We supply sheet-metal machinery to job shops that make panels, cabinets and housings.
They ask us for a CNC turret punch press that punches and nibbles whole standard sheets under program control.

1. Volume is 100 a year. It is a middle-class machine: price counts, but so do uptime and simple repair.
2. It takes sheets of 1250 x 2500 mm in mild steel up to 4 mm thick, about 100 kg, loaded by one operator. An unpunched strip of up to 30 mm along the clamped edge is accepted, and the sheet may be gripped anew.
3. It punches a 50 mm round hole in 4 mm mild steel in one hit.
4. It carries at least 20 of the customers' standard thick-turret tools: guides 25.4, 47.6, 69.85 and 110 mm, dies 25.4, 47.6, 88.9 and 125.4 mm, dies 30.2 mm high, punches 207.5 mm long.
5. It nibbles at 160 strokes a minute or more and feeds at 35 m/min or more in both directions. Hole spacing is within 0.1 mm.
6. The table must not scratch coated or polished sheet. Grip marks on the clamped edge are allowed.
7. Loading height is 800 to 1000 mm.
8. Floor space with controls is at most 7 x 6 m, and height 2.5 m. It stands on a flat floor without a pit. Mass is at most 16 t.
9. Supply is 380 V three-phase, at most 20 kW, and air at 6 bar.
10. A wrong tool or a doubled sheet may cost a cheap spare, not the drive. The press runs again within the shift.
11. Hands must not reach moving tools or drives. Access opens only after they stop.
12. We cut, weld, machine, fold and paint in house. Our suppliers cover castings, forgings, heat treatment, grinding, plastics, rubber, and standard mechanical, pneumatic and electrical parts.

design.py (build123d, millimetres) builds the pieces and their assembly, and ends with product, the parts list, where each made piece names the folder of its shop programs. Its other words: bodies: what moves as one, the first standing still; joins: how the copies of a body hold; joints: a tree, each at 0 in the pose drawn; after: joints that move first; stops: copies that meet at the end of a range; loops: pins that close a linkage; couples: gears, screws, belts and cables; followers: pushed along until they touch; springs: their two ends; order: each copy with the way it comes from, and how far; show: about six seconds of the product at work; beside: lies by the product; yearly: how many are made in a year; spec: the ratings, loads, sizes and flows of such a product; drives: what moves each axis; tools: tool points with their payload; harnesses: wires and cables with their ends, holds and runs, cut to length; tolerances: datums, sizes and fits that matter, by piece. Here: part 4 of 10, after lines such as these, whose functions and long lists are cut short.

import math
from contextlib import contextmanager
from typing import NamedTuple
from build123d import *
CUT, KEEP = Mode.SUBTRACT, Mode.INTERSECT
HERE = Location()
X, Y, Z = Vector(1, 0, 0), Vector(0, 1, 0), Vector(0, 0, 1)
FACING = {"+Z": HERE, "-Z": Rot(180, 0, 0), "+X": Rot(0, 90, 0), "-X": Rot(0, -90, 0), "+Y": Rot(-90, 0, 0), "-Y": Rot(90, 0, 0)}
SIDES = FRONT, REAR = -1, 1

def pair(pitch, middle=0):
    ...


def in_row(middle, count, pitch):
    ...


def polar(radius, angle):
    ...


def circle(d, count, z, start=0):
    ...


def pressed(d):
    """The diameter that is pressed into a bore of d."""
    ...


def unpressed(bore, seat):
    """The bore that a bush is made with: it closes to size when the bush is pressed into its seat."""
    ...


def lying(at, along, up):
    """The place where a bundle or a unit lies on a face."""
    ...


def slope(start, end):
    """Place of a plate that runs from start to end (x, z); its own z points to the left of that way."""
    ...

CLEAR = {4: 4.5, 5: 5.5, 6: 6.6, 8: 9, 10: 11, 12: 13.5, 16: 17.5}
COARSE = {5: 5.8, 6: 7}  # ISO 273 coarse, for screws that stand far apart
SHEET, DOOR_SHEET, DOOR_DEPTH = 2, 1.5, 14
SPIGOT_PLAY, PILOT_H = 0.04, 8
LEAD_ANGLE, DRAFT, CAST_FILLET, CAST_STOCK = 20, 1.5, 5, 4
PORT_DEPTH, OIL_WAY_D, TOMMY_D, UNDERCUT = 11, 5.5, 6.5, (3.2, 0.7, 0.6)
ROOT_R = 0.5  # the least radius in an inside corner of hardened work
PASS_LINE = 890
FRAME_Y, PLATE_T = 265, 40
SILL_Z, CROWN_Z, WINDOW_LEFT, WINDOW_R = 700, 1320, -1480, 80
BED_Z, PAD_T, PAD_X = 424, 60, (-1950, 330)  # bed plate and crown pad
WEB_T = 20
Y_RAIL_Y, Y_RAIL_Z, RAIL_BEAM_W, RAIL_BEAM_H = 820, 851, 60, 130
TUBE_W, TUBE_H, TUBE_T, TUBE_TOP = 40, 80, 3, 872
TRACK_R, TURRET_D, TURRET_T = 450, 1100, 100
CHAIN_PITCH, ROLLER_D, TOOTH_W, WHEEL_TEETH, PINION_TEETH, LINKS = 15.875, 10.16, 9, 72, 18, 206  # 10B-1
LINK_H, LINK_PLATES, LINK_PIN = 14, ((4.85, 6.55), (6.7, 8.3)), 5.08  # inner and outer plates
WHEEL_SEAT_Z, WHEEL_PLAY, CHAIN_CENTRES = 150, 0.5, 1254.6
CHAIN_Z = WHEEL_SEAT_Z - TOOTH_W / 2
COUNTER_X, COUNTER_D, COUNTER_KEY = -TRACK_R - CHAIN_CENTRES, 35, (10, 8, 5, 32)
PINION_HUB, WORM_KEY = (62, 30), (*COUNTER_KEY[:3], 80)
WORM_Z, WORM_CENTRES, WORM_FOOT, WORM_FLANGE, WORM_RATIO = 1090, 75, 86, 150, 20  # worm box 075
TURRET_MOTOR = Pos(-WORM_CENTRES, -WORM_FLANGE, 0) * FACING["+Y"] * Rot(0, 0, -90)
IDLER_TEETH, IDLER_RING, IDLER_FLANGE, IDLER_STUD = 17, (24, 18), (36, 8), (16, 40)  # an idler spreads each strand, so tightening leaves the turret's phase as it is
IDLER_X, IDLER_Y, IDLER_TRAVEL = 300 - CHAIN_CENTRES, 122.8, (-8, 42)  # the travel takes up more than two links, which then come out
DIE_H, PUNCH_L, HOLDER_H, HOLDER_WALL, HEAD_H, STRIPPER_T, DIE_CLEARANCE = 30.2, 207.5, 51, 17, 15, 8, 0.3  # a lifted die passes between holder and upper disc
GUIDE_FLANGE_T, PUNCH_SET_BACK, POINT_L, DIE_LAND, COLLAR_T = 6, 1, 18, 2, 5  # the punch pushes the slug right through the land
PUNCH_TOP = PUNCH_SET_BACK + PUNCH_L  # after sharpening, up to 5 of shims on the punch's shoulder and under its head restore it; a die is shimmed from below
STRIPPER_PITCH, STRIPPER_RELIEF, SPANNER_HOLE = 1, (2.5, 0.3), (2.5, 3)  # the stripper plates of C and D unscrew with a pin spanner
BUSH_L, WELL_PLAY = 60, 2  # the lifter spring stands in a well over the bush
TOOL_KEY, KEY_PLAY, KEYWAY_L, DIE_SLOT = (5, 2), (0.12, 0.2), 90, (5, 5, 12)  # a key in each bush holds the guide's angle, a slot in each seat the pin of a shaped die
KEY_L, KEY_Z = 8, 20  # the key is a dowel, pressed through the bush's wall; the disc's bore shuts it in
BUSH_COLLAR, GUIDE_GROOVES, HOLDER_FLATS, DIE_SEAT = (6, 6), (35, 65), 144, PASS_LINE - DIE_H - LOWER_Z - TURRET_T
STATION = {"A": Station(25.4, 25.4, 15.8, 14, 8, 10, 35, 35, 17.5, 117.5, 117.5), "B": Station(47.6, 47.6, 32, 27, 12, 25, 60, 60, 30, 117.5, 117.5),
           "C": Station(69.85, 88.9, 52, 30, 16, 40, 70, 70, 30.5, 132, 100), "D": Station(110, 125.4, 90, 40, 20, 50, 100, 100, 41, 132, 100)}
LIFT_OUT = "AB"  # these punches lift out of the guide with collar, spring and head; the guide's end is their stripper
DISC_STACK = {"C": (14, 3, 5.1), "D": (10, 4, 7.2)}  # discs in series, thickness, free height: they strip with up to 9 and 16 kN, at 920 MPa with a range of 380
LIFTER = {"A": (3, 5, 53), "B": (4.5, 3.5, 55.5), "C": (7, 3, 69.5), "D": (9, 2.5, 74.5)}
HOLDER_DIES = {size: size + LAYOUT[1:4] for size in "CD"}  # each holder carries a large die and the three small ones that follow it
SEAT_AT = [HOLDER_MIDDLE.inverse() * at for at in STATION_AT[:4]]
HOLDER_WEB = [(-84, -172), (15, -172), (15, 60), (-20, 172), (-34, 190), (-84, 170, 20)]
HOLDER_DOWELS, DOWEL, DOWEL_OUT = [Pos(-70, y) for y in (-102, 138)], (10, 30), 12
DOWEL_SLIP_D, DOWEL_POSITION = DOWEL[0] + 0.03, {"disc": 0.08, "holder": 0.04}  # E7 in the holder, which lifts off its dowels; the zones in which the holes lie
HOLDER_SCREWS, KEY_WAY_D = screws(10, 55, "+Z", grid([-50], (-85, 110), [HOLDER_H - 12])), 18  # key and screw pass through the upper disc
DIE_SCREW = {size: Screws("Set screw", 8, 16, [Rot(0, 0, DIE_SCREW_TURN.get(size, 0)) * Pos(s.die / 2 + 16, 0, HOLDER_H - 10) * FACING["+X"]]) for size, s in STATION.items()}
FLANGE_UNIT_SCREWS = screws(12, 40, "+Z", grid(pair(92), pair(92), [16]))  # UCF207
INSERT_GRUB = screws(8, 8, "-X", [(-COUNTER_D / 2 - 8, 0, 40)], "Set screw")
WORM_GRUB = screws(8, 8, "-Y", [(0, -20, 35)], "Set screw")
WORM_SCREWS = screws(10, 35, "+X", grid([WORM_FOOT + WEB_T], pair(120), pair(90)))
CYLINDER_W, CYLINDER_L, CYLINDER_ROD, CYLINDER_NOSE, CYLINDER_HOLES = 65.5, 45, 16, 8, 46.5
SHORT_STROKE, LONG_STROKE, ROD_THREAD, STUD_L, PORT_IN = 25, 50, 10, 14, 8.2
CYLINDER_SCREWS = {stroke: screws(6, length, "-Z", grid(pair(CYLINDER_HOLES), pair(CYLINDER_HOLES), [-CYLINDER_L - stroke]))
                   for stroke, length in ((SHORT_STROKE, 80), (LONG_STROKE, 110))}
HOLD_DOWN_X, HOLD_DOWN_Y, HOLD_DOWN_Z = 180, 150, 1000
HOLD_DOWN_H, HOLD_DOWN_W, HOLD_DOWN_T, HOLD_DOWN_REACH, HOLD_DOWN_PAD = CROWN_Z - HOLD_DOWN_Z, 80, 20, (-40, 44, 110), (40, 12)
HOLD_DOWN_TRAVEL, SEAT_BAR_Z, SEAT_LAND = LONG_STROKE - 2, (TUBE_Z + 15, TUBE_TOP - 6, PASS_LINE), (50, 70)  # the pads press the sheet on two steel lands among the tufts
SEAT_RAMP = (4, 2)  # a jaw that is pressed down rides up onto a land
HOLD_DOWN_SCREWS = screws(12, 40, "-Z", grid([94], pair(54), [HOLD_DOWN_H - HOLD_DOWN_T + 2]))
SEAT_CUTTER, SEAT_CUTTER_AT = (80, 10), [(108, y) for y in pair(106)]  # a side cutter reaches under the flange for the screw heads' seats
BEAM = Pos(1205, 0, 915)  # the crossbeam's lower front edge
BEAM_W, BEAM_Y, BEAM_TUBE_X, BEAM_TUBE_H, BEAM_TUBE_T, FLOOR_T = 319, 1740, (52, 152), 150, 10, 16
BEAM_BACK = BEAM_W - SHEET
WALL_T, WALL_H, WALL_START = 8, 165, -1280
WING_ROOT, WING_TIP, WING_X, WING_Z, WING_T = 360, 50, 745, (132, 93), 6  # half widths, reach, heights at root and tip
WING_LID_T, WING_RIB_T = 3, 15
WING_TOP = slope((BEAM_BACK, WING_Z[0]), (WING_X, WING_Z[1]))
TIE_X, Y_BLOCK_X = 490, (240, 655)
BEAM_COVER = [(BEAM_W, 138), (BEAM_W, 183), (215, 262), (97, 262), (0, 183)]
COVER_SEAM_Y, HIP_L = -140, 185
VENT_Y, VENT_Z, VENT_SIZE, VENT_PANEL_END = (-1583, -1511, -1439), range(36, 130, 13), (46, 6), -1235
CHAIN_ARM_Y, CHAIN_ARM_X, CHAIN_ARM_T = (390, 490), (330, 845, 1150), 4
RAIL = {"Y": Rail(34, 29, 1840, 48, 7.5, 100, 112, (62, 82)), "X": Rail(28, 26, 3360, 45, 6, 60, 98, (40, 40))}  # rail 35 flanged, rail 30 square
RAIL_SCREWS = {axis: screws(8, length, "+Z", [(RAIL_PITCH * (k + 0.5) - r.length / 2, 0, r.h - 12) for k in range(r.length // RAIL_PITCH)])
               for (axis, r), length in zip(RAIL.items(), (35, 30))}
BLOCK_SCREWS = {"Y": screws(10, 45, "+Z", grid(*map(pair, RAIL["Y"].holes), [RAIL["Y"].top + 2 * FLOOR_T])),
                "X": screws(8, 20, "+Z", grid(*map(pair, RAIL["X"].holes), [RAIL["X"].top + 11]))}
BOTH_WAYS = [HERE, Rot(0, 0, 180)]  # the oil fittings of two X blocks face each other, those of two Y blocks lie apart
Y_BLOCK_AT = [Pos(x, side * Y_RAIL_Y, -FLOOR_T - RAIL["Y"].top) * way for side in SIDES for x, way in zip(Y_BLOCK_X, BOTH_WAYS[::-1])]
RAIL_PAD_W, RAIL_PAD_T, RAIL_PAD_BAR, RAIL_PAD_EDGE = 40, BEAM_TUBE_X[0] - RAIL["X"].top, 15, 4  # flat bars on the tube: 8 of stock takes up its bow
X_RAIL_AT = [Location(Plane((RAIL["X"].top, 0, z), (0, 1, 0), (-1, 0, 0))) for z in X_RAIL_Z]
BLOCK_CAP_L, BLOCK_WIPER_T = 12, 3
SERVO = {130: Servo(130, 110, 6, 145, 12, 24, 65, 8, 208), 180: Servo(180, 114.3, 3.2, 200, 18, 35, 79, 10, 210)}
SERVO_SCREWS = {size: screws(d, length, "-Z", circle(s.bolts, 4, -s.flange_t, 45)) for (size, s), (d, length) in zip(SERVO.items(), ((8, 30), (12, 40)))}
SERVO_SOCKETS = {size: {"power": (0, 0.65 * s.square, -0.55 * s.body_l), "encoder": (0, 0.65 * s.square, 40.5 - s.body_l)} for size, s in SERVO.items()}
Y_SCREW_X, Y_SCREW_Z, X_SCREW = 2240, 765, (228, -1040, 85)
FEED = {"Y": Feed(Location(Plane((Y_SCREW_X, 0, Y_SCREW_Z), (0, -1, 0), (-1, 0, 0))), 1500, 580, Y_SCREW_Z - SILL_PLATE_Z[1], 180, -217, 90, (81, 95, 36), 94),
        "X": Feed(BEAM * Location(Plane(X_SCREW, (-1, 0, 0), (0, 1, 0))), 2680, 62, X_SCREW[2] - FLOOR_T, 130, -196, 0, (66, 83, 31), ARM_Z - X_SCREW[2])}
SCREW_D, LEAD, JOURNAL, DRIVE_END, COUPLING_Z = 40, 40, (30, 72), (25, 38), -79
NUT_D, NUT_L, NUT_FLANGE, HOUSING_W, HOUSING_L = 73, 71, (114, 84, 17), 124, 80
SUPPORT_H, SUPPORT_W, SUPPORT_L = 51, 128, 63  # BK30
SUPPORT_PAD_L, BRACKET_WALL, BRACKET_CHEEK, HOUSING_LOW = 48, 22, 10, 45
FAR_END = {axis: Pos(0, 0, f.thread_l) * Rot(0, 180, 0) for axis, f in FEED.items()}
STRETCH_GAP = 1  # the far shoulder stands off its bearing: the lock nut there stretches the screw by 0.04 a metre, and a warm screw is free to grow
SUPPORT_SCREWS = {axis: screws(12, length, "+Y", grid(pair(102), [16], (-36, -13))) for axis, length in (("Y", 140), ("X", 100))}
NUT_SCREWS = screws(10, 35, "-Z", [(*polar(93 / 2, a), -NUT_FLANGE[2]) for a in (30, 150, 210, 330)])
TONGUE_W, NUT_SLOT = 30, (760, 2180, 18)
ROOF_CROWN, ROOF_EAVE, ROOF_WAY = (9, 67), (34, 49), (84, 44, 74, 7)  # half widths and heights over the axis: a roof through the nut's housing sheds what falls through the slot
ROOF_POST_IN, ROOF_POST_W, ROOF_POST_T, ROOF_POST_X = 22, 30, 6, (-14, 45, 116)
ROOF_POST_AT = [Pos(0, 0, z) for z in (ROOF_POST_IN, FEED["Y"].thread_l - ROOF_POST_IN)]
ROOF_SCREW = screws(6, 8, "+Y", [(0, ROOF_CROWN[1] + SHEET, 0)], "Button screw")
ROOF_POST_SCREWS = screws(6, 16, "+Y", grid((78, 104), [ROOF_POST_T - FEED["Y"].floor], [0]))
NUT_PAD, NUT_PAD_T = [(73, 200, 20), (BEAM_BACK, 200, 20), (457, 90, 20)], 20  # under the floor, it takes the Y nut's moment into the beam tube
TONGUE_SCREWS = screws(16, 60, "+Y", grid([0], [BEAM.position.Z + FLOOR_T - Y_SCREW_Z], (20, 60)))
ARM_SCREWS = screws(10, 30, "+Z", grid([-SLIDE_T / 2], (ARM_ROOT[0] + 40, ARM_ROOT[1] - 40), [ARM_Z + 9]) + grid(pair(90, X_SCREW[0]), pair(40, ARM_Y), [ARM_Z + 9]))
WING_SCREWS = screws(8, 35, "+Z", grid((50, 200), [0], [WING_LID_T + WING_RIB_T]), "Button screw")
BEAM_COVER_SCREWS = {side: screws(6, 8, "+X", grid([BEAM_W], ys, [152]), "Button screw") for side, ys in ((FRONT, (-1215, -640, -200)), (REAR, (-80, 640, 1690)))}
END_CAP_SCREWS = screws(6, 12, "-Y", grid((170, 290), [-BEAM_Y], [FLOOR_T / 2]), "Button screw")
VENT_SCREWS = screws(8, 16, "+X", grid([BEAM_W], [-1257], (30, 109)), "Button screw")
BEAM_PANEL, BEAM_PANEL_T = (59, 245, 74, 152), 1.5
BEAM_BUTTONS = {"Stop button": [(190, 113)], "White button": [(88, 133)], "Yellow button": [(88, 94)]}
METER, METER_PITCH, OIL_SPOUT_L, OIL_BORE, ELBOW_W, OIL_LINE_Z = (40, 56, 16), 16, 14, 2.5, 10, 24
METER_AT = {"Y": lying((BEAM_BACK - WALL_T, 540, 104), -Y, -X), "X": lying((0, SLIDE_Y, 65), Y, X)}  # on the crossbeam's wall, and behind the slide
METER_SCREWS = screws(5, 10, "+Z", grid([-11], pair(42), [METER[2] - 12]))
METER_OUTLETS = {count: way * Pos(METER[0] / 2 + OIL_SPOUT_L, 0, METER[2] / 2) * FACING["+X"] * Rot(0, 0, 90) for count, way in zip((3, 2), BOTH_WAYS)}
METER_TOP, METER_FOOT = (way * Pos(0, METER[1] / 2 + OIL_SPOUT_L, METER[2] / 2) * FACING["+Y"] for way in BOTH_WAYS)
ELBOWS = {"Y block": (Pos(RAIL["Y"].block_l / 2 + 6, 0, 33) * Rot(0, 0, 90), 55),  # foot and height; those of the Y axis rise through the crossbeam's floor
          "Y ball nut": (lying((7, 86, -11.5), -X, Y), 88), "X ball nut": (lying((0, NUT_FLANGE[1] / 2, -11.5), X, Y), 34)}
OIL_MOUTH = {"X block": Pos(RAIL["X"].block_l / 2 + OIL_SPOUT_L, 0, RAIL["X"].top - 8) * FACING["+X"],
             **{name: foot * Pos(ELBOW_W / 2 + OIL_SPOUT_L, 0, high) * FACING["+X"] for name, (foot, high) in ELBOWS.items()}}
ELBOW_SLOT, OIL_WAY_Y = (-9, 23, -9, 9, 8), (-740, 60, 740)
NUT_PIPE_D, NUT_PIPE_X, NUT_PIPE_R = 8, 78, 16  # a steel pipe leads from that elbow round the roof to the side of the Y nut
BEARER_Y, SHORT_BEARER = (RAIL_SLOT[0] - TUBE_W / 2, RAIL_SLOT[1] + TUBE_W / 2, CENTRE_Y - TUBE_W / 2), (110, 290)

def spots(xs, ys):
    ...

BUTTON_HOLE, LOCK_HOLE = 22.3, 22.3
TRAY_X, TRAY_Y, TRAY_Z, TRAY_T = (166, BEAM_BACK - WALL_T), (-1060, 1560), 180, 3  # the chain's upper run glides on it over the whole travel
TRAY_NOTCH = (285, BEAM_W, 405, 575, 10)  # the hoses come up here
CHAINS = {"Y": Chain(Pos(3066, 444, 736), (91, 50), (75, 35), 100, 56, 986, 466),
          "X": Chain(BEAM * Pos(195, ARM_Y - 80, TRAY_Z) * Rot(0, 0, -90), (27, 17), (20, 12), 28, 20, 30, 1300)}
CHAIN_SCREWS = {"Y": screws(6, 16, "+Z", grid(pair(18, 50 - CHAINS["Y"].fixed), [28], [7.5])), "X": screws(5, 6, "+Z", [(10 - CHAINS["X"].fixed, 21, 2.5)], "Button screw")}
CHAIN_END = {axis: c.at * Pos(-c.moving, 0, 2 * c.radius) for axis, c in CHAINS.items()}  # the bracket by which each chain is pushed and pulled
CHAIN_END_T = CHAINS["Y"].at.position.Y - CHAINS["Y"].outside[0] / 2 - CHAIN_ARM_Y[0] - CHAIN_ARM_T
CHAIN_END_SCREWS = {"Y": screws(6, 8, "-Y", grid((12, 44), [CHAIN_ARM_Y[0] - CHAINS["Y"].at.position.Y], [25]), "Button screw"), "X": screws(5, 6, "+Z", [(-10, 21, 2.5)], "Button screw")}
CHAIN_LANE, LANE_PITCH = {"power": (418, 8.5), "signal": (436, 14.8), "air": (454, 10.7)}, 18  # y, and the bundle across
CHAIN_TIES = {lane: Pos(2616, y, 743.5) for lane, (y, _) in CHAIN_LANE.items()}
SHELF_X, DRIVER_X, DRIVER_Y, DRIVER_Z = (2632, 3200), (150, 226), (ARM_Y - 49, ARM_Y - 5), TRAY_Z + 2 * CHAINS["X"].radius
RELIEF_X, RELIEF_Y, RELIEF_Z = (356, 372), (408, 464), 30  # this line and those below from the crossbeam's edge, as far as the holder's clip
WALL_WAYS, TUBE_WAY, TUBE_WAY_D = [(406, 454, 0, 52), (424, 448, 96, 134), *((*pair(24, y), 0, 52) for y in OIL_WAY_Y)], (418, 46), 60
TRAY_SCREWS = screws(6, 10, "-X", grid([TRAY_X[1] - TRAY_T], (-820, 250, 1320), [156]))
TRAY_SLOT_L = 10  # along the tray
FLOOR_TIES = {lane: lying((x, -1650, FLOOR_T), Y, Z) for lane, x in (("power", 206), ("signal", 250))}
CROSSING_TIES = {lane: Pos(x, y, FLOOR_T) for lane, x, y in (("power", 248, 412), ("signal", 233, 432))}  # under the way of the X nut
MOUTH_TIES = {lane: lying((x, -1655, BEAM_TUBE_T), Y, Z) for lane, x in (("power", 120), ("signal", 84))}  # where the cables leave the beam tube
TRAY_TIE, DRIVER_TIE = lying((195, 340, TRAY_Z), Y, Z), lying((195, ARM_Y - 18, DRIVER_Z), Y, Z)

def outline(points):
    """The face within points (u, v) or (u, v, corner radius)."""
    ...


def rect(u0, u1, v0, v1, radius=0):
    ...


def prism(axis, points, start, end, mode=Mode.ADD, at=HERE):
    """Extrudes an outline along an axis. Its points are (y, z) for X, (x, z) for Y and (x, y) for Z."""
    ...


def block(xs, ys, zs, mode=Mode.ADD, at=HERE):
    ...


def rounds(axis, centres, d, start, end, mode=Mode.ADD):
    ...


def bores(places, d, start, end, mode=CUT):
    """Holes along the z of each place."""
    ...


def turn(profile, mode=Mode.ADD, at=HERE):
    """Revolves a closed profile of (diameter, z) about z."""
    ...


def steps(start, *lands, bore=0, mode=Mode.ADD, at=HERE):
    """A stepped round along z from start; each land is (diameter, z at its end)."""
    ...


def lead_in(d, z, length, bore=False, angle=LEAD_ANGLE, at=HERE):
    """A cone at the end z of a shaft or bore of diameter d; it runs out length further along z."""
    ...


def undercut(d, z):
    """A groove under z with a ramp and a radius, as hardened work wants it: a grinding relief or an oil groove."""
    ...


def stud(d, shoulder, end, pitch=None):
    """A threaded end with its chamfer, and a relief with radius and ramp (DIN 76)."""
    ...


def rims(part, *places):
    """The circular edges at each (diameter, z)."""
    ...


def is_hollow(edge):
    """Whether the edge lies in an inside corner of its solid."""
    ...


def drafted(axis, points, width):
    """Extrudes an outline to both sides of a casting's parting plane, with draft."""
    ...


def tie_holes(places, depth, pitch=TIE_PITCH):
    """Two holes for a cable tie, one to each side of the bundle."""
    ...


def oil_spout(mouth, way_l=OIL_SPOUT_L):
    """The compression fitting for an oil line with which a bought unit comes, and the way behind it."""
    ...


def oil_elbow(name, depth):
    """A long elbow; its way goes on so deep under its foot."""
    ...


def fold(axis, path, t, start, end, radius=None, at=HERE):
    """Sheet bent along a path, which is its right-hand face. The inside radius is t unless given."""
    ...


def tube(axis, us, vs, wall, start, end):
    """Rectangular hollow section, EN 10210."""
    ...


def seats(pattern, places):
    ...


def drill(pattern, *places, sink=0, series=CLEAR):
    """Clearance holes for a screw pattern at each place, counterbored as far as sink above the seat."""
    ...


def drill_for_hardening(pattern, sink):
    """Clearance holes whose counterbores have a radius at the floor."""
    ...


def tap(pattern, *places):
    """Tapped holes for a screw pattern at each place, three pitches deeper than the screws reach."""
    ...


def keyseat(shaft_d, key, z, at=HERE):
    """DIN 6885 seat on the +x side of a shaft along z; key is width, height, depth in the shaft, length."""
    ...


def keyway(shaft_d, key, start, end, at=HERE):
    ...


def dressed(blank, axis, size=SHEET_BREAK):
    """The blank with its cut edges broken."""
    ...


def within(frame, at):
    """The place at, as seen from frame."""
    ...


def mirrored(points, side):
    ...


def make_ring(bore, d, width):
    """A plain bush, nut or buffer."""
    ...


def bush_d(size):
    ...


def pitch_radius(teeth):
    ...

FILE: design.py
def chain_pins():
    """The pins of one half of the chain, from the back of the turret's sprocket at the origin over an idler to the back of the pinion on +x."""
    wheels = [(Vector(0, 0), WHEEL_TEETH), (Vector(-IDLER_X, IDLER_Y), IDLER_TEETH), (Vector(CHAIN_CENTRES, 0), PINION_TEETH)]
    leaving = [math.degrees(math.atan2((b - a).Y, (b - a).X) + math.acos((pitch_radius(m) - pitch_radius(n)) / (b - a).length)) for (a, m), (b, n) in zip(wheels, wheels[1:])]
    pins, count, last = [], 0, None
    for (centre, teeth), start, end in zip(wheels, [180, *leaving], [*leaving, 0]):
        rim = lambda angle: centre + polar(pitch_radius(teeth), angle)
        if last is not None:
            strand = rim(start) - last
            pins += [last + strand.normalized() * CHAIN_PITCH * (k - count) for k in range(len(pins), math.ceil(count + strand.length / CHAIN_PITCH))]
            count += strand.length / CHAIN_PITCH
        pins += [rim(start - 360 * (k - count) / teeth) for k in range(len(pins), math.ceil(count + teeth * (start - end) / 360))]
        count, last = count + teeth * (start - end) / 360, rim(end)
    return [*pins[:LINKS // 2], last]


def idler_turn(side):
    """Turns an idler so that the rollers lie in its gaps."""
    spoke = min((Vector(-IDLER_X, IDLER_Y) - pin for pin in chain_pins()), key=lambda way: way.length)
    return Rot(0, 0, math.degrees(math.atan2(-side * spoke.Y, spoke.X)))


def make_roller_chain():
    half = chain_pins()
    pins = half + [Vector(p.X, -p.Y) for p in half[-2:0:-1]]
    links = [lying((p + q) / 2, q - p, Z) for p, q in zip(pins, pins[1:] + pins[:1])]
    plate = outline(rect(*pair(CHAIN_PITCH + LINK_H), *pair(LINK_H), LINK_H / 2))
    with BuildPart() as part:
        add([Solid.extrude(Pos(0, 0, side * near) * plate, Z * side * (far - near)).moved(at) for k, (near, far) in enumerate(LINK_PLATES) for at in links[k::2] for side in SIDES])
        for d, reach in ((ROLLER_D, LINK_PLATES[0][0]), (LINK_PIN, LINK_PLATES[1][0])):
            bores(map(Pos, pins), d, -reach, reach, Mode.ADD)
    return part.part


def make_countershaft():
    with BuildPart() as part:
        steps(BED_Z + 4, (COUNTER_D, CROWN_Z - 4))
        chamfer(part.edges().filter_by(GeomType.CIRCLE), 1.5)
        for z, key in counter_keys().items():
            keyseat(COUNTER_D, key, z)  # keyed shaft 35
    return part.part


def counter_keys():
    return {BED_Z + CHAIN_Z - 13: COUNTER_KEY, WORM_Z: WORM_KEY, CROWN_Z - CHAIN_Z + 13: COUNTER_KEY}


def make_flange_unit():
    with BuildPart() as part:
        prism("Z", rect(*pair(117), *pair(117), 12), 0, 16)
        steps(0, (95, 34))
        bores([HERE], 52.1, 0, 34)
        drill(FLANGE_UNIT_SCREWS)
    return part.part


def make_flange_insert():
    with BuildPart() as part:
        steps(2, (52, 47), bore=COUNTER_D)
        bores(INSERT_GRUB.seats, INSERT_GRUB.d, -10, 1)
    return part.part


def make_worm_case():
    with BuildPart() as part:
        prism("Z", rect(-WORM_CENTRES - 45, WORM_FOOT, *pair(2 * WORM_FOOT), 12), *pair(112))
        rounds("Y", [(-WORM_CENTRES, 0)], 84, -WORM_FLANGE, 0)
        block(pair(130), pair(130), (0, 20), at=TURRET_MOTOR)
        steps(-56, (50.1, -16), (112, 16), (50.1, 56), mode=CUT)
        steps(0, (SERVO[130].spigot, 7), (44, 45), (40.1, WORM_FLANGE + 70), mode=CUT, at=TURRET_MOTOR)
        tap(SERVO_SCREWS[130], TURRET_MOTOR)
        tap(WORM_SCREWS)
        bores(seats(WORM_GRUB, [TURRET_MOTOR]), 10, 0, 40)
    return part.part


def make_worm_wheel():
    with BuildPart() as part:
        steps(-60, (50, -15.9), (109, 15.9), (50, 60), bore=COUNTER_D)
        keyway(COUNTER_D, COUNTER_KEY, -60, 60)
    return part.part


def make_worm():
    with BuildPart() as part:
        steps(10, (40, WORM_FLANGE + 69))
        bores([HERE], SERVO[130].shaft_d, 10, SERVO[130].shaft_l + 2)
        servo_keyway(SERVO[130], 10, SERVO[130].shaft_l + 2)
        bores(WORM_GRUB.seats, WORM_GRUB.d, -10, 1)
    return part.part


def make_servo_case(size):
    s = SERVO[size]
    with BuildPart() as part:
        block(pair(s.square), pair(s.square), (27 - s.body_l, 0))
        chamfer(part.edges().filter_by(Axis.Z), 0.06 * s.square)
        bores(SERVO_SCREWS[size].seats, 3.5 * SERVO_SCREWS[size].d, 0, s.body_l)  # room for the screws
        block(pair(90), pair(90), (-s.body_l, 27 - s.body_l))  # encoder
        steps(0, (s.spigot, s.spigot_h))
        for _, top, z in SERVO_SOCKETS[size].values():  # plug bases
            block(pair(0.3 * s.square), (0, top), pair(18, z))
        drill(SERVO_SCREWS[size])
        bores([HERE], s.shaft_d + 0.2, -0.8 * s.body_l, s.spigot_h)
    return part.part


def make_servo_shaft(size):
    s = SERVO[size]
    with BuildPart() as part:
        steps(-0.75 * s.body_l, (s.shaft_d, s.shaft_l))
        block(pair(s.key), (0, s.shaft_d / 2 + 0.4 * s.key), pair(0.6 * s.shaft_l, 0.58 * s.shaft_l))
    return part.part


def servo_keyway(s, start, end):
    block(pair(s.key), (0, s.shaft_d / 2 + 0.4 * s.key + 0.2), (start, end), CUT)


def hold_down_casting():
    """A ribbed Z, parted through its rib, with stock on both faces of its flange and on the cylinder's seat."""
    (toe, post, heel), top, t = HOLD_DOWN_REACH, HOLD_DOWN_H, HOLD_DOWN_T
    back, seat, flange = post + 14, CYLINDER_W / 2 + 2, HOLD_DOWN_SCREWS.seats[0].position.Z - CAST_STOCK
    with BuildPart() as casting:
        drafted("Y", [(toe, -t), (back, -t, 8), (back, flange, 8), (heel, flange), (heel, top + CAST_STOCK), (post, top + CAST_STOCK),
                      (post, -2, 4), (seat + 2, -2, 2), (seat, CAST_STOCK), (toe, CAST_STOCK)], HOLD_DOWN_W)
        drafted("Y", [(post + 5, 60), (back + 12, 80), (heel - 10, top - t / 2), (post + 5, top - t / 2)], 14)
        fillet(casting.edges().filter_by(is_hollow), CAST_FILLET)
    return casting.part


def make_hold_down_bracket():
    toe, post, heel = HOLD_DOWN_REACH
    with BuildPart() as part:
        add(hold_down_casting())
        block((toe - 1, post - 2), pair(2 * HOLD_DOWN_W), (0, 2 * CAST_STOCK), CUT)
        block((0, heel + 1), pair(2 * HOLD_DOWN_W), (HOLD_DOWN_H, HOLD_DOWN_H + 2 * CAST_STOCK), CUT)
        bores([HERE], HOLD_DOWN_PAD[0] + 2, -HOLD_DOWN_T, 0)
        seat = HOLD_DOWN_SCREWS.seats[0].position.Z
        rounds("Z", SEAT_CUTTER_AT, SEAT_CUTTER[0], seat - SEAT_CUTTER[1], seat, CUT)
        drill(HOLD_DOWN_SCREWS)
        rounds("Z", spots(*[pair(CYLINDER_HOLES)] * 2), CYLINDER_SCREWS[LONG_STROKE].d, -HOLD_DOWN_T, 0, CUT)
    return part.part


def seat_bar_blank():
    (low, shoulder, top), (crest, root) = SEAT_BAR_Z, SEAT_LAND
    with BuildPart() as part:
        block(pair(WEB_T), pair(2 * SHORT_BEARER[1] - TUBE_W), (low, shoulder))
        for side in SIDES:
            prism("X", [(-root / 2, shoulder), (root / 2, shoulder), (crest / 2, top, 6), (-crest / 2, top, 6)], *pair(WEB_T), at=Pos(0, side * HOLD_DOWN_Y))
    return part.part


def make_seat_bar():
    with BuildPart() as part:
        add(seat_bar_blank())
        for way in BOTH_WAYS:
            prism("Y", [(0, 0), (-SEAT_RAMP[0], 0), (0, -SEAT_RAMP[1])], *pair(2 * FRAME_Y), CUT, way * Pos(WEB_T / 2, 0, PASS_LINE))
    return part.part


def make_hold_down_pad():
    (d, t), length, stem = HOLD_DOWN_PAD, HOLD_DOWN_Z - CYLINDER_NOSE - HOLD_DOWN_TRAVEL - SEAT_BAR_Z[2], 20
    with BuildPart() as part:
        steps(0, (stem, length - t), (d, length))
        fillet(rims(part, (stem, length - t)), 3)
        chamfer(rims(part, (d, length - t), (d, length)), 1)
        stud(ROD_THREAD, 0, -STUD_L)
        rounds("Y", [(0, 25)], TOMMY_D, -d, d, CUT)
    return part.part


# ---------------------------------------------------------------- tools: z = 0 is the upper disc's underside, or the lower disc's top
def guide_bush_blank(size):
    d, collar_d, seat = pressed(bush_d(size)), bush_d(size) + BUSH_COLLAR[0], BUSH_L - BUSH_COLLAR[1]
    with BuildPart() as part:
        steps(0, (d, seat), (collar_d, BUSH_L), bore=guide_bore(size))
        undercut(d, seat)
        lead_in(d, 0, 3)
        chamfer(rims(part, (collar_d, BUSH_L), (guide_bore(size), BUSH_L)), 0.5)
    return part.part


def guide_bore(size):
    return unpressed(STATION[size].guide, bush_d(size))


def key_tip(size):
    """The key's inner end; z points out through the bush's wall."""
    return Pos(STATION[size].guide / 2 - TOOL_KEY[1], 0, KEY_Z) * FACING["+X"]


def make_guide_bush(size):
    with BuildPart() as part:
        add(guide_bush_blank(size))
        bores([key_tip(size)], TOOL_KEY[0], 0, 2 * KEY_L)
    return part.part


def stem_way(size):
    """It clears the radius at the stem's root, and leaves a shoulder for the punch."""
    return STATION[size].stem + max(2 * shoulder_r(size), 0.2)


def shoulder_r(size):
    """The radii where the punch's shoulder meets its guide or collar; that of A is too narrow for them."""
    return 0 if size == "A" else ROOT_R


def lifter_d(size):
    return STATION[size].guide + 2 + 2 * LIFTER[size][0]


def guide_flange_d(size):
    return max(bush_d(size) - 2, round(lifter_d(size)))


def stripper_d(size):
    return STATION[size].body + 4


def spring_seat(size):
    return STATION[size].top + COLLAR_T * (size in LIFT_OUT)


def punch_guide_blank(size):
    s, flange_d, (relief_w, relief_depth) = STATION[size], guide_flange_d(size), STRIPPER_RELIEF
    d, flange = s.guide - SPIGOT_PLAY, s.top - GUIDE_FLANGE_T
    with BuildPart() as part:
        steps(0, (d, flange), (flange_d, s.top))
        if size in LIFT_OUT:
            turn([(0, 0), (s.cut + 1, 0), (s.cut + 1, STRIPPER_T), (s.body, STRIPPER_T, shoulder_r(size)), (s.body, s.top), (0, s.top)], CUT)
        else:
            turn([(0, 0), (s.body, 0), (s.body, s.shoulder, ROOT_R), (stem_way(size), s.shoulder), (stem_way(size), s.top), (0, s.top)], CUT)
            steps(0, (stripper_d(size), STRIPPER_T - relief_w), (stripper_d(size) + 2 * relief_depth, STRIPPER_T), mode=CUT)
        for z in (*GUIDE_GROOVES, flange):
            undercut(d, z)
        lead_in(d, 0, 1.5)
        chamfer(rims(part, (flange_d, s.top)), 0.5)
    return part.part


def make_punch_guide(size):
    w, depth = (side + play for side, play in zip(TOOL_KEY, KEY_PLAY))
    with BuildPart() as part:
        add(punch_guide_blank(size))
        with BuildPart(mode=CUT) as keyway:
            prism("X", rect(*pair(w), *pair(2 * KEYWAY_L), w / 2), STATION[size].guide / 2 - depth, STATION[size].guide)
            fillet(keyway.edges().group_by(Axis.X)[0], ROOT_R)
    return part.part


def spanner_holes(size):
    return [Pos(*p) * FACING["-Z"] for p in circle((STATION[size].cut + stripper_d(size)) / 2, 2, 0)]


def make_stripper(size):
    d, bore = stripper_d(size), STATION[size].cut + 1
    with BuildPart() as part:
        steps(0, (d, STRIPPER_T), bore=bore)
        chamfer(rims(part, (bore, STRIPPER_T), (d, STRIPPER_T)), 0.7)
        bores(spanner_holes(size), SPANNER_HOLE[0], -SPANNER_HOLE[1], 0)
    return part.part


def make_spring_collar(size):
    return make_ring(stem_way(size), STATION[size].spring, COLLAR_T)


def make_punch(size):
    s, seat, neck = STATION[size], PUNCH_TOP - HEAD_H, PUNCH_SET_BACK + POINT_L
    d, root = s.body - SPIGOT_PLAY, shoulder_r(size)
    with BuildPart() as part:  # the point is ground square and left sharp; the cone is short, so that D stays well guided
        turn([(0, PUNCH_SET_BACK), (s.cut, PUNCH_SET_BACK), (s.cut, neck), (d, neck + min(s.body - s.cut, 25)), (d, s.shoulder), (s.stem, s.shoulder, root), (s.stem, seat), (0, seat)])
        if root:
            chamfer(rims(part, (d, s.shoulder)), root)
        stud(s.thread, seat, PUNCH_TOP)  # the head is screwed down on the stem's end, which is wide enough for the shims
    return part.part


def make_punch_head(size):
    s = STATION[size]
    with BuildPart() as part:  # the rim is knurled
        steps(0, (s.head, HEAD_H), bore=s.thread)
        chamfer(rims(part, (s.head, HEAD_H)), 2)
    return part.part


def make_stripping_spring(size):
    s, fitted = STATION[size], PUNCH_TOP - HEAD_H - spring_seat(size)
    with BuildPart() as part:
        steps(0, (s.spring, fitted), bore=s.spring_bore)
        if size in DISC_STACK:
            count, t, _ = DISC_STACK[size]
            pitch = fitted / count
            for k in range(count + 1):
                mouth, rim = (s.spring, s.spring_bore + 3) if k % 2 else (s.spring_bore, s.spring - 3)
                turn([*((mouth, z) for z in pair(2 * (pitch - t), k * pitch)), (rim, k * pitch)], CUT)
    return part.part


def make_lifter_spring(size):
    return make_ring(STATION[size].guide + 2, lifter_d(size), STATION[size].top - GUIDE_FLANGE_T - BUSH_L)


def make_die(size):
    s = STATION[size]
    d, hole = s.die - 0.02, s.cut + DIE_CLEARANCE
    with BuildPart() as part:  # turret die A to D; the hole widens under the cutting land to free the slug
        turn([(hole + 3, 0), (d, 0), (d, DIE_H), (hole, DIE_H), (hole, DIE_H - DIE_LAND)])
        chamfer(rims(part, (d, DIE_H)), 2)
        lead_in(d, 0, 1.5)
    return part.part


def die_slot(size):
    w, reach, _ = DIE_SLOT
    return rect(-STATION[size].die / 2 - reach, 0, *pair(w), w / 2)


def die_holder_blank(size):
    with BuildPart() as part:
        for letter, at in zip(HOLDER_DIES[size], SEAT_AT):
            steps(0, (round(STATION[letter].die) + 2 * HOLDER_WALL, HOLDER_H), at=at)
        prism("Z", HOLDER_WEB, 0, HOLDER_H)
        block(pair(HOLDER_FLATS, SEAT_AT[0].position.X), pair(TURRET_D), (0, HOLDER_H), KEEP)  # two flats for the vise on a D seat
        fillet(part.edges().filter_by(Axis.Z).filter_by(is_hollow), 12)
    return part.part


def make_die_holder(size):
    with BuildPart() as part:
        add(die_holder_blank(size))
        for letter, at in zip(HOLDER_DIES[size], SEAT_AT):  # turret die holder A to D
            slug_d, die_d = STATION[letter].body + 2, STATION[letter].die
            turn([(0, 0), (slug_d, 0), (slug_d, DIE_SEAT), (die_d, DIE_SEAT, ROOT_R), (die_d, HOLDER_H), (0, HOLDER_H)], CUT, at)
            prism("Z", die_slot(letter), HOLDER_H - DIE_SLOT[2], HOLDER_H, CUT, at)
            bores(seats(DIE_SCREW[letter], [at]), DIE_SCREW[letter].d, -20, 5)
        drill_for_hardening(HOLDER_SCREWS, sink=12)
        bores(HOLDER_DOWELS, DOWEL_SLIP_D, 0, HOLDER_H)  # reamed in the setting in which the seats are bored
    return part.part


# ---------------------------------------------------------------- feed drives
def rail_section(r, play=0):
    w, waist = r.w / 2 + play, 0.36 * r.w + play
    half = [(w, 0), (w, 0.3 * r.h), (waist, 0.45 * r.h), (waist, 0.6 * r.h), (w, 0.75 * r.h), (w, r.h + play)]
    return half + [(-u, v) for u, v in half[::-1]]


def make_rail(axis):
    r = RAIL[axis]
    with BuildPart() as part:
        prism("X", rail_section(r), *pair(r.length))
        drill(RAIL_SCREWS[axis], sink=12)
    return part.part


def make_rail_block(axis):
    """Behind each wiper an end cap turns the balls round; the oil enters one cap."""
    r = RAIL[axis]
    capped = r.block_l - 2 * BLOCK_WIPER_T
    with BuildPart() as part:
        block(pair(capped - 2 * BLOCK_CAP_L), pair(2 * r.w), (r.gap, r.top))
        block(pair(capped - 2 * BLOCK_CAP_L), pair(r.block_w), (r.top - 18, r.top))
        for length, inset in ((capped, 1), (r.block_l, 2)):
            prism("X", rect(*pair(2 * (r.w - inset)), r.gap, r.top - inset, 3), *pair(length))
        if axis == "X":
            oil_spout(OIL_MOUTH["X block"], OIL_SPOUT_L + BLOCK_CAP_L)
        else:
            foot = ELBOWS["Y block"][0].position
            rounds("X", [(0, foot.Z + 6)], 8, capped / 2, foot.X)
            oil_elbow("Y block", -3)
            rounds("X", [(0, foot.Z + 6)], OIL_BORE, capped / 2 - BLOCK_CAP_L, foot.X, CUT)
        prism("X", rail_section(r, 0.03), *pair(r.block_l), CUT)
        tap(BLOCK_SCREWS[axis])
    return part.part


def make_ball_screw(axis):
    (d, length), thread_l = JOURNAL, FEED[axis].thread_l
    with BuildPart() as part:
        steps(-length - DRIVE_END[1], (DRIVE_END[0], -length), (d, 0), (SCREW_D, thread_l - STRETCH_GAP), (d, thread_l + length))
    return part.part


def nut_pipe(d, start):
    x, y, z = ELBOWS["Y ball nut"][0].position
    with BuildPart() as part:
        with BuildLine(Plane.XY.offset(z)):
            FilletPolyline((start, 0), (NUT_PIPE_X, 0), (NUT_PIPE_X, y), (x, y), radius=NUT_PIPE_R)
        with BuildSketch(Plane((start, 0, z), z_dir=X)):
            Circle(d / 2)
        sweep()
    return part.part


def make_ball_nut(axis):
    d, flats, t = NUT_FLANGE
    with BuildPart() as part:
        steps(-t, (d, 0), (NUT_D, NUT_L), bore=SCREW_D + 0.4)
        block(pair(2 * d), pair(flats), (-t, NUT_L), KEEP)
        if axis == "X":
            oil_elbow("X ball nut", flats / 2)
        else:
            foot = ELBOWS["Y ball nut"][0]
            block(pair(ELBOW_W), pair(ELBOW_W), pair(ELBOW_W), at=foot)
            add(nut_pipe(NUT_PIPE_D, NUT_D / 2))
            oil_elbow("Y ball nut", OIL_BORE)
            add(nut_pipe(OIL_BORE, 0), mode=CUT)
        drill(NUT_SCREWS)
    return part.part


def make_oil_meter(axis):
    """A piston distributor with an outlet for each of the axis's four blocks and for its nut."""
    w, length, t = METER
    with BuildPart() as part:
        prism("Z", rect(*pair(w), *pair(length), 2), 0, t)
        for count, row in METER_OUTLETS.items():
            for mouth in in_row(row, count, METER_PITCH):
                oil_spout(mouth, OIL_SPOUT_L + w / 2)
        for mouth in [METER_TOP, METER_FOOT] if axis == "Y" else [METER_TOP]:  # the main passes Y and ends at X
            oil_spout(mouth, OIL_SPOUT_L + 5)
        rounds("Y", [(0, t / 2)], OIL_WAY_D, *pair(length - 4), CUT)  # gallery
        drill(METER_SCREWS, sink=t)
    return part.part


def make_screw_support():
    with BuildPart() as part:
        block(pair(SUPPORT_W), (-SUPPORT_H, 27), (-47, -2))
        block(pair(76), pair(76), (2 - SUPPORT_L, -2))
        bores([HERE], 45.1, -SUPPORT_L, 0)
        drill(SUPPORT_SCREWS["X"], sink=11)
    return part.part


def make_lock_nut():
    d, width = 45, JOURNAL[1] - SUPPORT_L
    with BuildPart() as part:
        steps(0, (d, width), bore=JOURNAL[0])
        with PolarLocations(d / 2, 4):  # for a hook spanner
            Box(4, 5, 2 * width, mode=CUT)
    return part.part


def make_coupling(axis):
    (d, length, hub), motor = FEED[axis].coupling, SERVO[FEED[axis].motor]
    with BuildPart() as part:
        steps(-length, (d, hub - length), (d - 8, -hub), (d, 0))
        steps(-length, (motor.shaft_d, hub - length), (d - 14, -hub), (DRIVE_END[0], 0), mode=CUT)
        for z in range(hub - length + 2, -hub - 3, 5):  # folds of the bellows
            steps(z, (d - 1, z + 2.5), bore=d - 10)
        servo_keyway(motor, -length, hub - length)
    return part.part


def make_support_riser(axis):
    with BuildPart() as part:
        block(pair(SUPPORT_W), (-FEED[axis].floor, -SUPPORT_H), (-SUPPORT_PAD_L, 0))
        drill(SUPPORT_SCREWS[axis])  # BK 30 base
    return part.part


def motor_bracket_casting(axis):
    """A trough that is parted at its sole: two cheeks tie the motor's wall to the pad of the screw support."""
    f, lean = FEED[axis], math.tan(math.radians(DRAFT))
    half, top, sole, pad, face = SERVO[f.motor].square / 2 + 5, SERVO[f.motor].square / 2 + 2, -f.floor - CAST_STOCK, CAST_STOCK - SUPPORT_H, f.motor_z - 2
    spread, floor, inner = (top - sole) * lean, BRACKET_CHEEK - f.floor, half - BRACKET_CHEEK
    with BuildPart() as casting:
        prism("X", [(sole, face - 0.7 * spread), (top, face), (top, f.motor_z + 30, 6), (pad, -SUPPORT_L, 8), (pad, 0), (sole, (pad - sole) * lean)], *pair(3 * half))
        prism("Z", [(-half - spread, sole), (half + spread, sole), (half, top, 4), (-half, top, 4)], 2 * face, SUPPORT_L, KEEP)
        with BuildPart(mode=CUT) as trough:
            extrude(Plane.ZX.offset(floor) * outline(rect(f.motor_z + BRACKET_WALL, -SUPPORT_L - 8, -inner, inner, CAST_FILLET)), top - floor + 1, Axis.Y.direction, taper=-DRAFT)
            fillet(trough.edges().group_by(Axis.Y)[0], CAST_FILLET - 1)
    return casting.part


def make_motor_bracket(axis):
    f = FEED[axis]
    s, flange, across = SERVO[f.motor], Pos(0, 0, f.motor_z), pair(2 * SERVO[f.motor].square)
    with BuildPart() as part:
        add(motor_bracket_casting(axis))
        block(across, (-f.floor - 2 * CAST_STOCK, -f.floor), (2 * f.motor_z, SUPPORT_L), CUT)
        block(across, (-SUPPORT_H, 0), (-SUPPORT_PAD_L, SUPPORT_L), CUT)
        block(across, across, (-BRACKET_WALL, 0), CUT, flange)
        bores([flange], s.spigot, 0, BRACKET_WALL + CAST_FILLET)  # servo 130 or 180 input
        bores(seats(SERVO_SCREWS[f.motor], [flange]), SERVO_SCREWS[f.motor].d, -s.flange_t - BRACKET_WALL, 0)
        drill(SUPPORT_SCREWS[axis])
    return part.part


def make_nut_housing(axis):
    half, top = HOUSING_W / 2, FEED[axis].housing_top
    tongue = [(TONGUE_W / 2, top, 12), (TONGUE_W / 2, BEAM.position.Z - NUT_PAD_T - Y_SCREW_Z)] * (axis == "Y")  # rises through the slot in the deck
    side = [(half, -HOUSING_LOW, 12), (half, top, 12 if tongue else 2), *tongue]
    with BuildPart() as part:
        prism("Z", side + [(-x, *rest) for x, *rest in side[::-1]], 0, HOUSING_L)
        bores([HERE], NUT_D, 0, HOUSING_L)
        tap(NUT_SCREWS)
        if tongue:
            prism("Z", rect(*pair(ROOF_WAY[0]), *ROOF_WAY[1:]), 0, HOUSING_L, CUT)
            tap(TONGUE_SCREWS)
        else:
            tap(ARM_SCREWS, within(nut_place(axis), BEAM))
    return part.part


def make_screw_roof():
    (crown, top), (eave, low), (first, last) = ROOF_CROWN, ROOF_EAVE, (at.position.Z for at in ROOF_POST_AT)
    tab = ROOF_POST_W / 2 + 1
    with BuildPart() as part:
        fold("Z", [(-eave, low), (-crown, top), (crown, top), (eave, low)], SHEET, first + tab, last - tab)
        block(pair(2 * (crown - SHEET)), (top, top + SHEET), (first - tab, last + tab))
        drill(ROOF_SCREW, *ROOF_POST_AT)
    return part.part


def make_roof_post():
    (tip, leg, toe), top, foot = ROOF_POST_X, ROOF_CROWN[1] - ROOF_POST_T, -FEED["Y"].floor
    with BuildPart() as part:
        fold("Z", [(tip, top), (leg, top), (leg, foot), (toe, foot)], ROOF_POST_T, *pair(ROOF_POST_W), 1.5 * ROOF_POST_T)
        tap(ROOF_SCREW)
        drill(ROOF_POST_SCREWS)
    return part.part


def nut_place(axis):
    return FEED[axis].at * Pos(0, 0, FEED[axis].nut_z)


# ---------------------------------------------------------------- crossbeam
def wing_plan(middle=0):
    return [(BEAM_BACK, middle - WING_ROOT), (WING_X, middle - WING_TIP), (WING_X, middle + WING_TIP), (BEAM_BACK, middle + WING_ROOT)]

def make_beam_floor():
    with BuildPart() as part:
        block((BEAM_TUBE_X[1], BEAM_BACK), pair(2 * (BEAM_Y - SHEET)), (0, FLOOR_T))
        block((BEAM_BACK, TIE_X), pair(2 * Y_RAIL_Y), (0, FLOOR_T))
        for side in SIDES:
            prism("Z", wing_plan(side * Y_RAIL_Y), 0, FLOOR_T)
        drill(BLOCK_SCREWS["Y"], *Y_BLOCK_AT)
        drill(TONGUE_SCREWS, within(BEAM, nut_place("Y")))
        screw_at = within(BEAM, FEED["X"].at)
        tap(SUPPORT_SCREWS["X"], screw_at, screw_at * FAR_END["X"])
        for side in SIDES:
            tap(end_cap_screws(side))
        tie_holes([*FLOOR_TIES.values(), *CROSSING_TIES.values()], FLOOR_T)
        for name, at in (("Y ball nut", within(BEAM, nut_place("Y"))), *(("Y block", at) for at in Y_BLOCK_AT)):
            prism("Z", rect(*ELBOW_SLOT), 0, ELBOWS[name][1], CUT, at * ELBOWS[name][0])
    return part.part


def make_block_pad():
    r = RAIL["Y"]
    with BuildPart() as part:
        block((Y_BLOCK_X[0] - r.block_l / 2, Y_BLOCK_X[1] + r.block_l / 2), pair(r.block_w + 12), (r.top, r.top + FLOOR_T))
        drill(BLOCK_SCREWS["Y"], *[Pos(x, 0) for x in Y_BLOCK_X])  # flange block 35 table
    return part.part


def make_nut_pad():
    with BuildPart() as part:
        prism("Z", NUT_PAD + mirrored(NUT_PAD, FRONT)[::-1], -NUT_PAD_T, 0)
        drill(TONGUE_SCREWS, within(BEAM, nut_place("Y")))
    return part.part


def make_beam_tube():
    r = RAIL["X"]
    with BuildPart() as part:
        tube("Y", BEAM_TUBE_X, (0, BEAM_TUBE_H), BEAM_TUBE_T, *pair(r.length))
        tap(RAIL_SCREWS["X"], *X_RAIL_AT)
        rounds("X", [TUBE_WAY], TUBE_WAY_D, BEAM_TUBE_X[1] - BEAM_TUBE_T, BEAM_TUBE_X[1], CUT)  # the cables run inside
        tie_holes(MOUTH_TIES.values(), BEAM_TUBE_T)
    return part.part


def make_rail_pad():
    r = RAIL["X"]
    with BuildPart() as part:
        block(pair(r.length), pair(RAIL_PAD_W), (-RAIL_PAD_T, 0))
        block(pair(r.length), (r.w / 2, RAIL_PAD_W / 2), (0, RAIL_PAD_EDGE))  # the datum edge, on which the rail lies
        tap(RAIL_SCREWS["X"])  # rail bed 30
    return part.part


def make_beam_wall():
    with BuildPart() as part:
        block((BEAM_BACK - WALL_T, BEAM_BACK), (WALL_START, BEAM_Y - SHEET), (FLOOR_T, WALL_H))
        for way in WALL_WAYS:
            prism("X", rect(*way, 10), 0, BEAM_BACK, CUT)
        for pattern in (*BEAM_COVER_SCREWS.values(), VENT_SCREWS, TRAY_SCREWS):
            tap(pattern)
        tap(METER_SCREWS, METER_AT["Y"])
    return part.part


def make_wing_wall():
    with BuildPart() as part:
        a, b, c, d = wing_plan()
        back = (Vector(b) - Vector(a)).normalized()
        back *= WING_T * back.Y / back.X
        fold("Z", [(a[0] + back.X, a[1] + back.Y), b, c, (d[0] + back.X, d[1] - back.Y)], WING_T, FLOOR_T, WING_Z[0], 1.5 * WING_T)
        block((-50, WING_X), pair(3 * WING_ROOT), (0, 100), CUT, WING_TOP)
    return part.part


def make_wing_web():
    with BuildPart() as part:
        block((BEAM_BACK, BEAM_BACK + 250), pair(FLOOR_T), (FLOOR_T, WING_Z[0]))
        block((-50, WING_X), pair(WING_ROOT), (0, 100), CUT, WING_TOP)
        tap(WING_SCREWS, WING_TOP)
    return part.part


def make_wing_lid():
    reach = WING_X - BEAM_BACK + 2
    with BuildPart() as part:
        prism("Z", [(0, -WING_ROOT), (reach, -WING_TIP, 15), (reach, WING_TIP, 15), (0, WING_ROOT)], 0, WING_LID_T)
        drill(WING_SCREWS)
    return part.part


def make_wing_rib():
    with BuildPart() as part:
        prism("Z", [(3, -125), (365, -12), (365, 12), (3, 125)], WING_LID_T, WING_LID_T + WING_RIB_T)
        drill(WING_SCREWS)
    return part.part


def make_beam_cover(side):
    end = side * (BEAM_Y - SHEET)
    with BuildPart() as part:
        fold("Y", BEAM_COVER, SHEET, COVER_SEAM_Y + side, end)
        block((0, BEAM_W), (end - side * HIP_L, end), (BEAM_COVER[2][1] - 3, BEAM_COVER[2][1] + 1), CUT)
        for low, high in ((BEAM_COVER[1], BEAM_COVER[2]), (BEAM_COVER[4], BEAM_COVER[3])):  # the slopes are mitred to the end cap's hip
            run = math.dist(low, high)
            prism("Z", [(4, end), (run, end), (run, end - side * HIP_L), (run - 4, end - side * HIP_L)], -2 * SHEET, 2 * SHEET, CUT, slope(low, high))
        drill(BEAM_COVER_SCREWS[side], series=COARSE)
    return part.part


def end_cap_screws(side):
    return END_CAP_SCREWS if side == FRONT else END_CAP_SCREWS._replace(seats=[Pos(0, 2 * BEAM_Y, 0) * seat * FACING["-Z"] for seat in END_CAP_SCREWS.seats])


def make_end_cap(side):
    (_, eaves), (back, ridge), (front, _) = BEAM_COVER[1:4]
    path = [(side * BEAM_Y, -3), (side * BEAM_Y, eaves + 5), (side * (BEAM_Y - SHEET - HIP_L), ridge + 2.5)]
    run = math.dist(*path[1:])
    hip = Location(Plane((0, *path[1]), (1, 0, 0), Vector(1, 0, 0).cross(Vector(0, *path[2]) - Vector(0, *path[1]))))
    with BuildPart() as part:
        fold("X", path[::side], SHEET, 0, BEAM_W)
        for edge, top in ((0, front), (BEAM_W, back)):
            prism("Z", [(edge, 4), (top, run), (top, run + 2), (edge, run + 2)], -2 * SHEET, 2 * SHEET, CUT, hip)
        drill(end_cap_screws(side))
        if side == FRONT:
            rounds("Y", sum(BEAM_BUTTONS.values(), []), BUTTON_HOLE, -BEAM_Y, SHEET - BEAM_Y, CUT)  # 22 hole
    return part.part


def make_button_plate():
    with BuildPart() as part:
        prism("Y", rect(*BEAM_PANEL, 3), -BEAM_PANEL_T, 0)
        rounds("Y", sum(BEAM_BUTTONS.values(), []), BUTTON_HOLE, -BEAM_PANEL_T, 0, CUT)
    return part.part


def vent_panel_blank():
    with BuildPart() as part:
        block((BEAM_BACK, BEAM_W), (SHEET - BEAM_Y, VENT_PANEL_END), (-3, BEAM_COVER[0][1] - 1))
        for y, z in spots(VENT_Y, VENT_Z):
            prism("X", rect(*pair(VENT_SIZE[0], y), *pair(VENT_SIZE[1], z), VENT_SIZE[1] / 2), BEAM_BACK, BEAM_W, CUT)
        drill(VENT_SCREWS)
    return part.part


def make_vent_panel():
    return dressed(vent_panel_blank(), Axis.X)


def make_chain_arm():
    (near, far), (start, knee, end) = CHAIN_ARM_Y, CHAIN_ARM_X
    with BuildPart() as part:
        fold("X", [(near, 103), (near, FLOOR_T), (far, FLOOR_T)], CHAIN_ARM_T, start, end)
        prism("Y", [(start, 103), (knee, 88), (end, 40), (end, 104), (start, 104)], near, near + CHAIN_ARM_T, CUT)
        prism("Z", [(start, far - 35), (start + 50, far), (start, far)], 0, 2 * FLOOR_T, CUT)  # clears the wing
        block(RELIEF_X, RELIEF_Y, (0, 2 * FLOOR_T), CUT)
        drill(CHAIN_END_SCREWS["Y"], within(BEAM, CHAIN_END["Y"]))
    return part.part


def make_drag_chain(axis):
    c = CHAINS[axis]
    h, room_w = c.outside[1], c.inside[0]
    top = h + 2 * c.radius
    with BuildPart() as part:
        for (wide, high), mode in ((c.outside, Mode.ADD), (c.inside, CUT)):
            low, outer, inner = (h - high) / 2, c.radius + high / 2, c.radius - high / 2
            up = top - low
            prism("Y", [(-c.fixed, low), (outer, low, outer), (outer, up, outer), (-c.moving, up), (-c.moving, up - high),
                        (inner, up - high, inner), (inner, low + high, inner), (-c.fixed, low + high)], *pair(wide), mode)
        for reach, z in ((c.moving, top), (c.fixed - c.pitch, h)):  # windows between the cross bars
            for x in range(c.pitch, reach - c.pitch // 2, c.pitch):
                block(pair(c.pitch / 2, -x), pair(room_w), (z - h / 2, z), CUT)
        block((-c.fixed, 1.2 * c.pitch - c.fixed), pair(room_w), (h / 2, h), CUT)
        if axis == "Y":
            tie_holes([within(c.at, at) for at in CHAIN_TIES.values()], h, LANE_PITCH)
        else:
            block((-c.fixed, c.pitch - c.fixed), (0, c.outside[0]), (0, (h - c.inside[1]) / 2))  # ear of the end bracket
        drill(CHAIN_SCREWS[axis])
    return part.part


def make_chain_end(axis):
    """That of Y lies round the last link; that of X is a link with an ear."""
    c = CHAINS[axis]
    (w, h), wall = c.outside, (c.outside[1] - c.inside[1]) / 2
    with BuildPart() as part:
        if axis == "Y":
            block((0, c.pitch), pair(w + 2 * CHAIN_END_T), (CHAIN_ARM_T, h + CHAIN_END_T))
            block((0, c.pitch), pair(w + 0.4), (0, h + 0.2), CUT)
            bores(CHAIN_END_SCREWS[axis].seats, CHAIN_END_SCREWS[axis].d, -w / 2, 0)
        else:
            block((-c.pitch, 0), pair(w), (0, h))
            block((-c.pitch, 0), pair(c.inside[0]), (wall, h - wall), CUT)
            block((-c.pitch, 0), (0, w), (0, wall))
            drill(CHAIN_END_SCREWS[axis])
    return part.part


def chain_shelf_blank():
    at = CHAINS["Y"].at
    with BuildPart() as part:
        block(SHELF_X, (FRAME_Y, CHAIN_ARM_Y[1] + 5), (at.position.Z - WALL_T, at.position.Z))
        tap(CHAIN_SCREWS["Y"], at)
    return part.part


def make_chain_shelf():
    return dressed(chain_shelf_blank(), Axis.Z)


def make_strain_relief():
    seat = FLOOR_T + CHAIN_ARM_T
    with BuildPart() as part:
        block(RELIEF_X, RELIEF_Y, (FLOOR_T, seat))
        prism("X", rect(RELIEF_Y[0] - 4, RELIEF_Y[1] + 4, seat, 2 * RELIEF_Z - seat, 2), *RELIEF_X)
        for y, across in CHAIN_LANE.values():
            rounds("X", [(y, RELIEF_Z)], across + 0.2, *RELIEF_X, CUT)
    return part.part


def make_chain_tray():
    (lip, wall), slot_w = TRAY_X, CLEAR[TRAY_SCREWS.d]
    with BuildPart() as part:
        fold("Y", [(wall, TRAY_Z - 40), (wall, TRAY_Z), (lip + TRAY_T, TRAY_Z), (lip + TRAY_T, TRAY_Z + 22)], TRAY_T, *TRAY_Y)
        prism("Z", rect(*TRAY_NOTCH), 0, TRAY_Z, CUT)
        for _, y, z in (seat.position for seat in TRAY_SCREWS.seats):
            prism("X", rect(*pair(TRAY_SLOT_L, y), *pair(slot_w, z), slot_w / 2), wall - TRAY_T, wall, CUT)
        tie_holes([TRAY_TIE], TRAY_T)
        tap(CHAIN_SCREWS["X"], within(BEAM, CHAINS["X"].at))
    return part.part
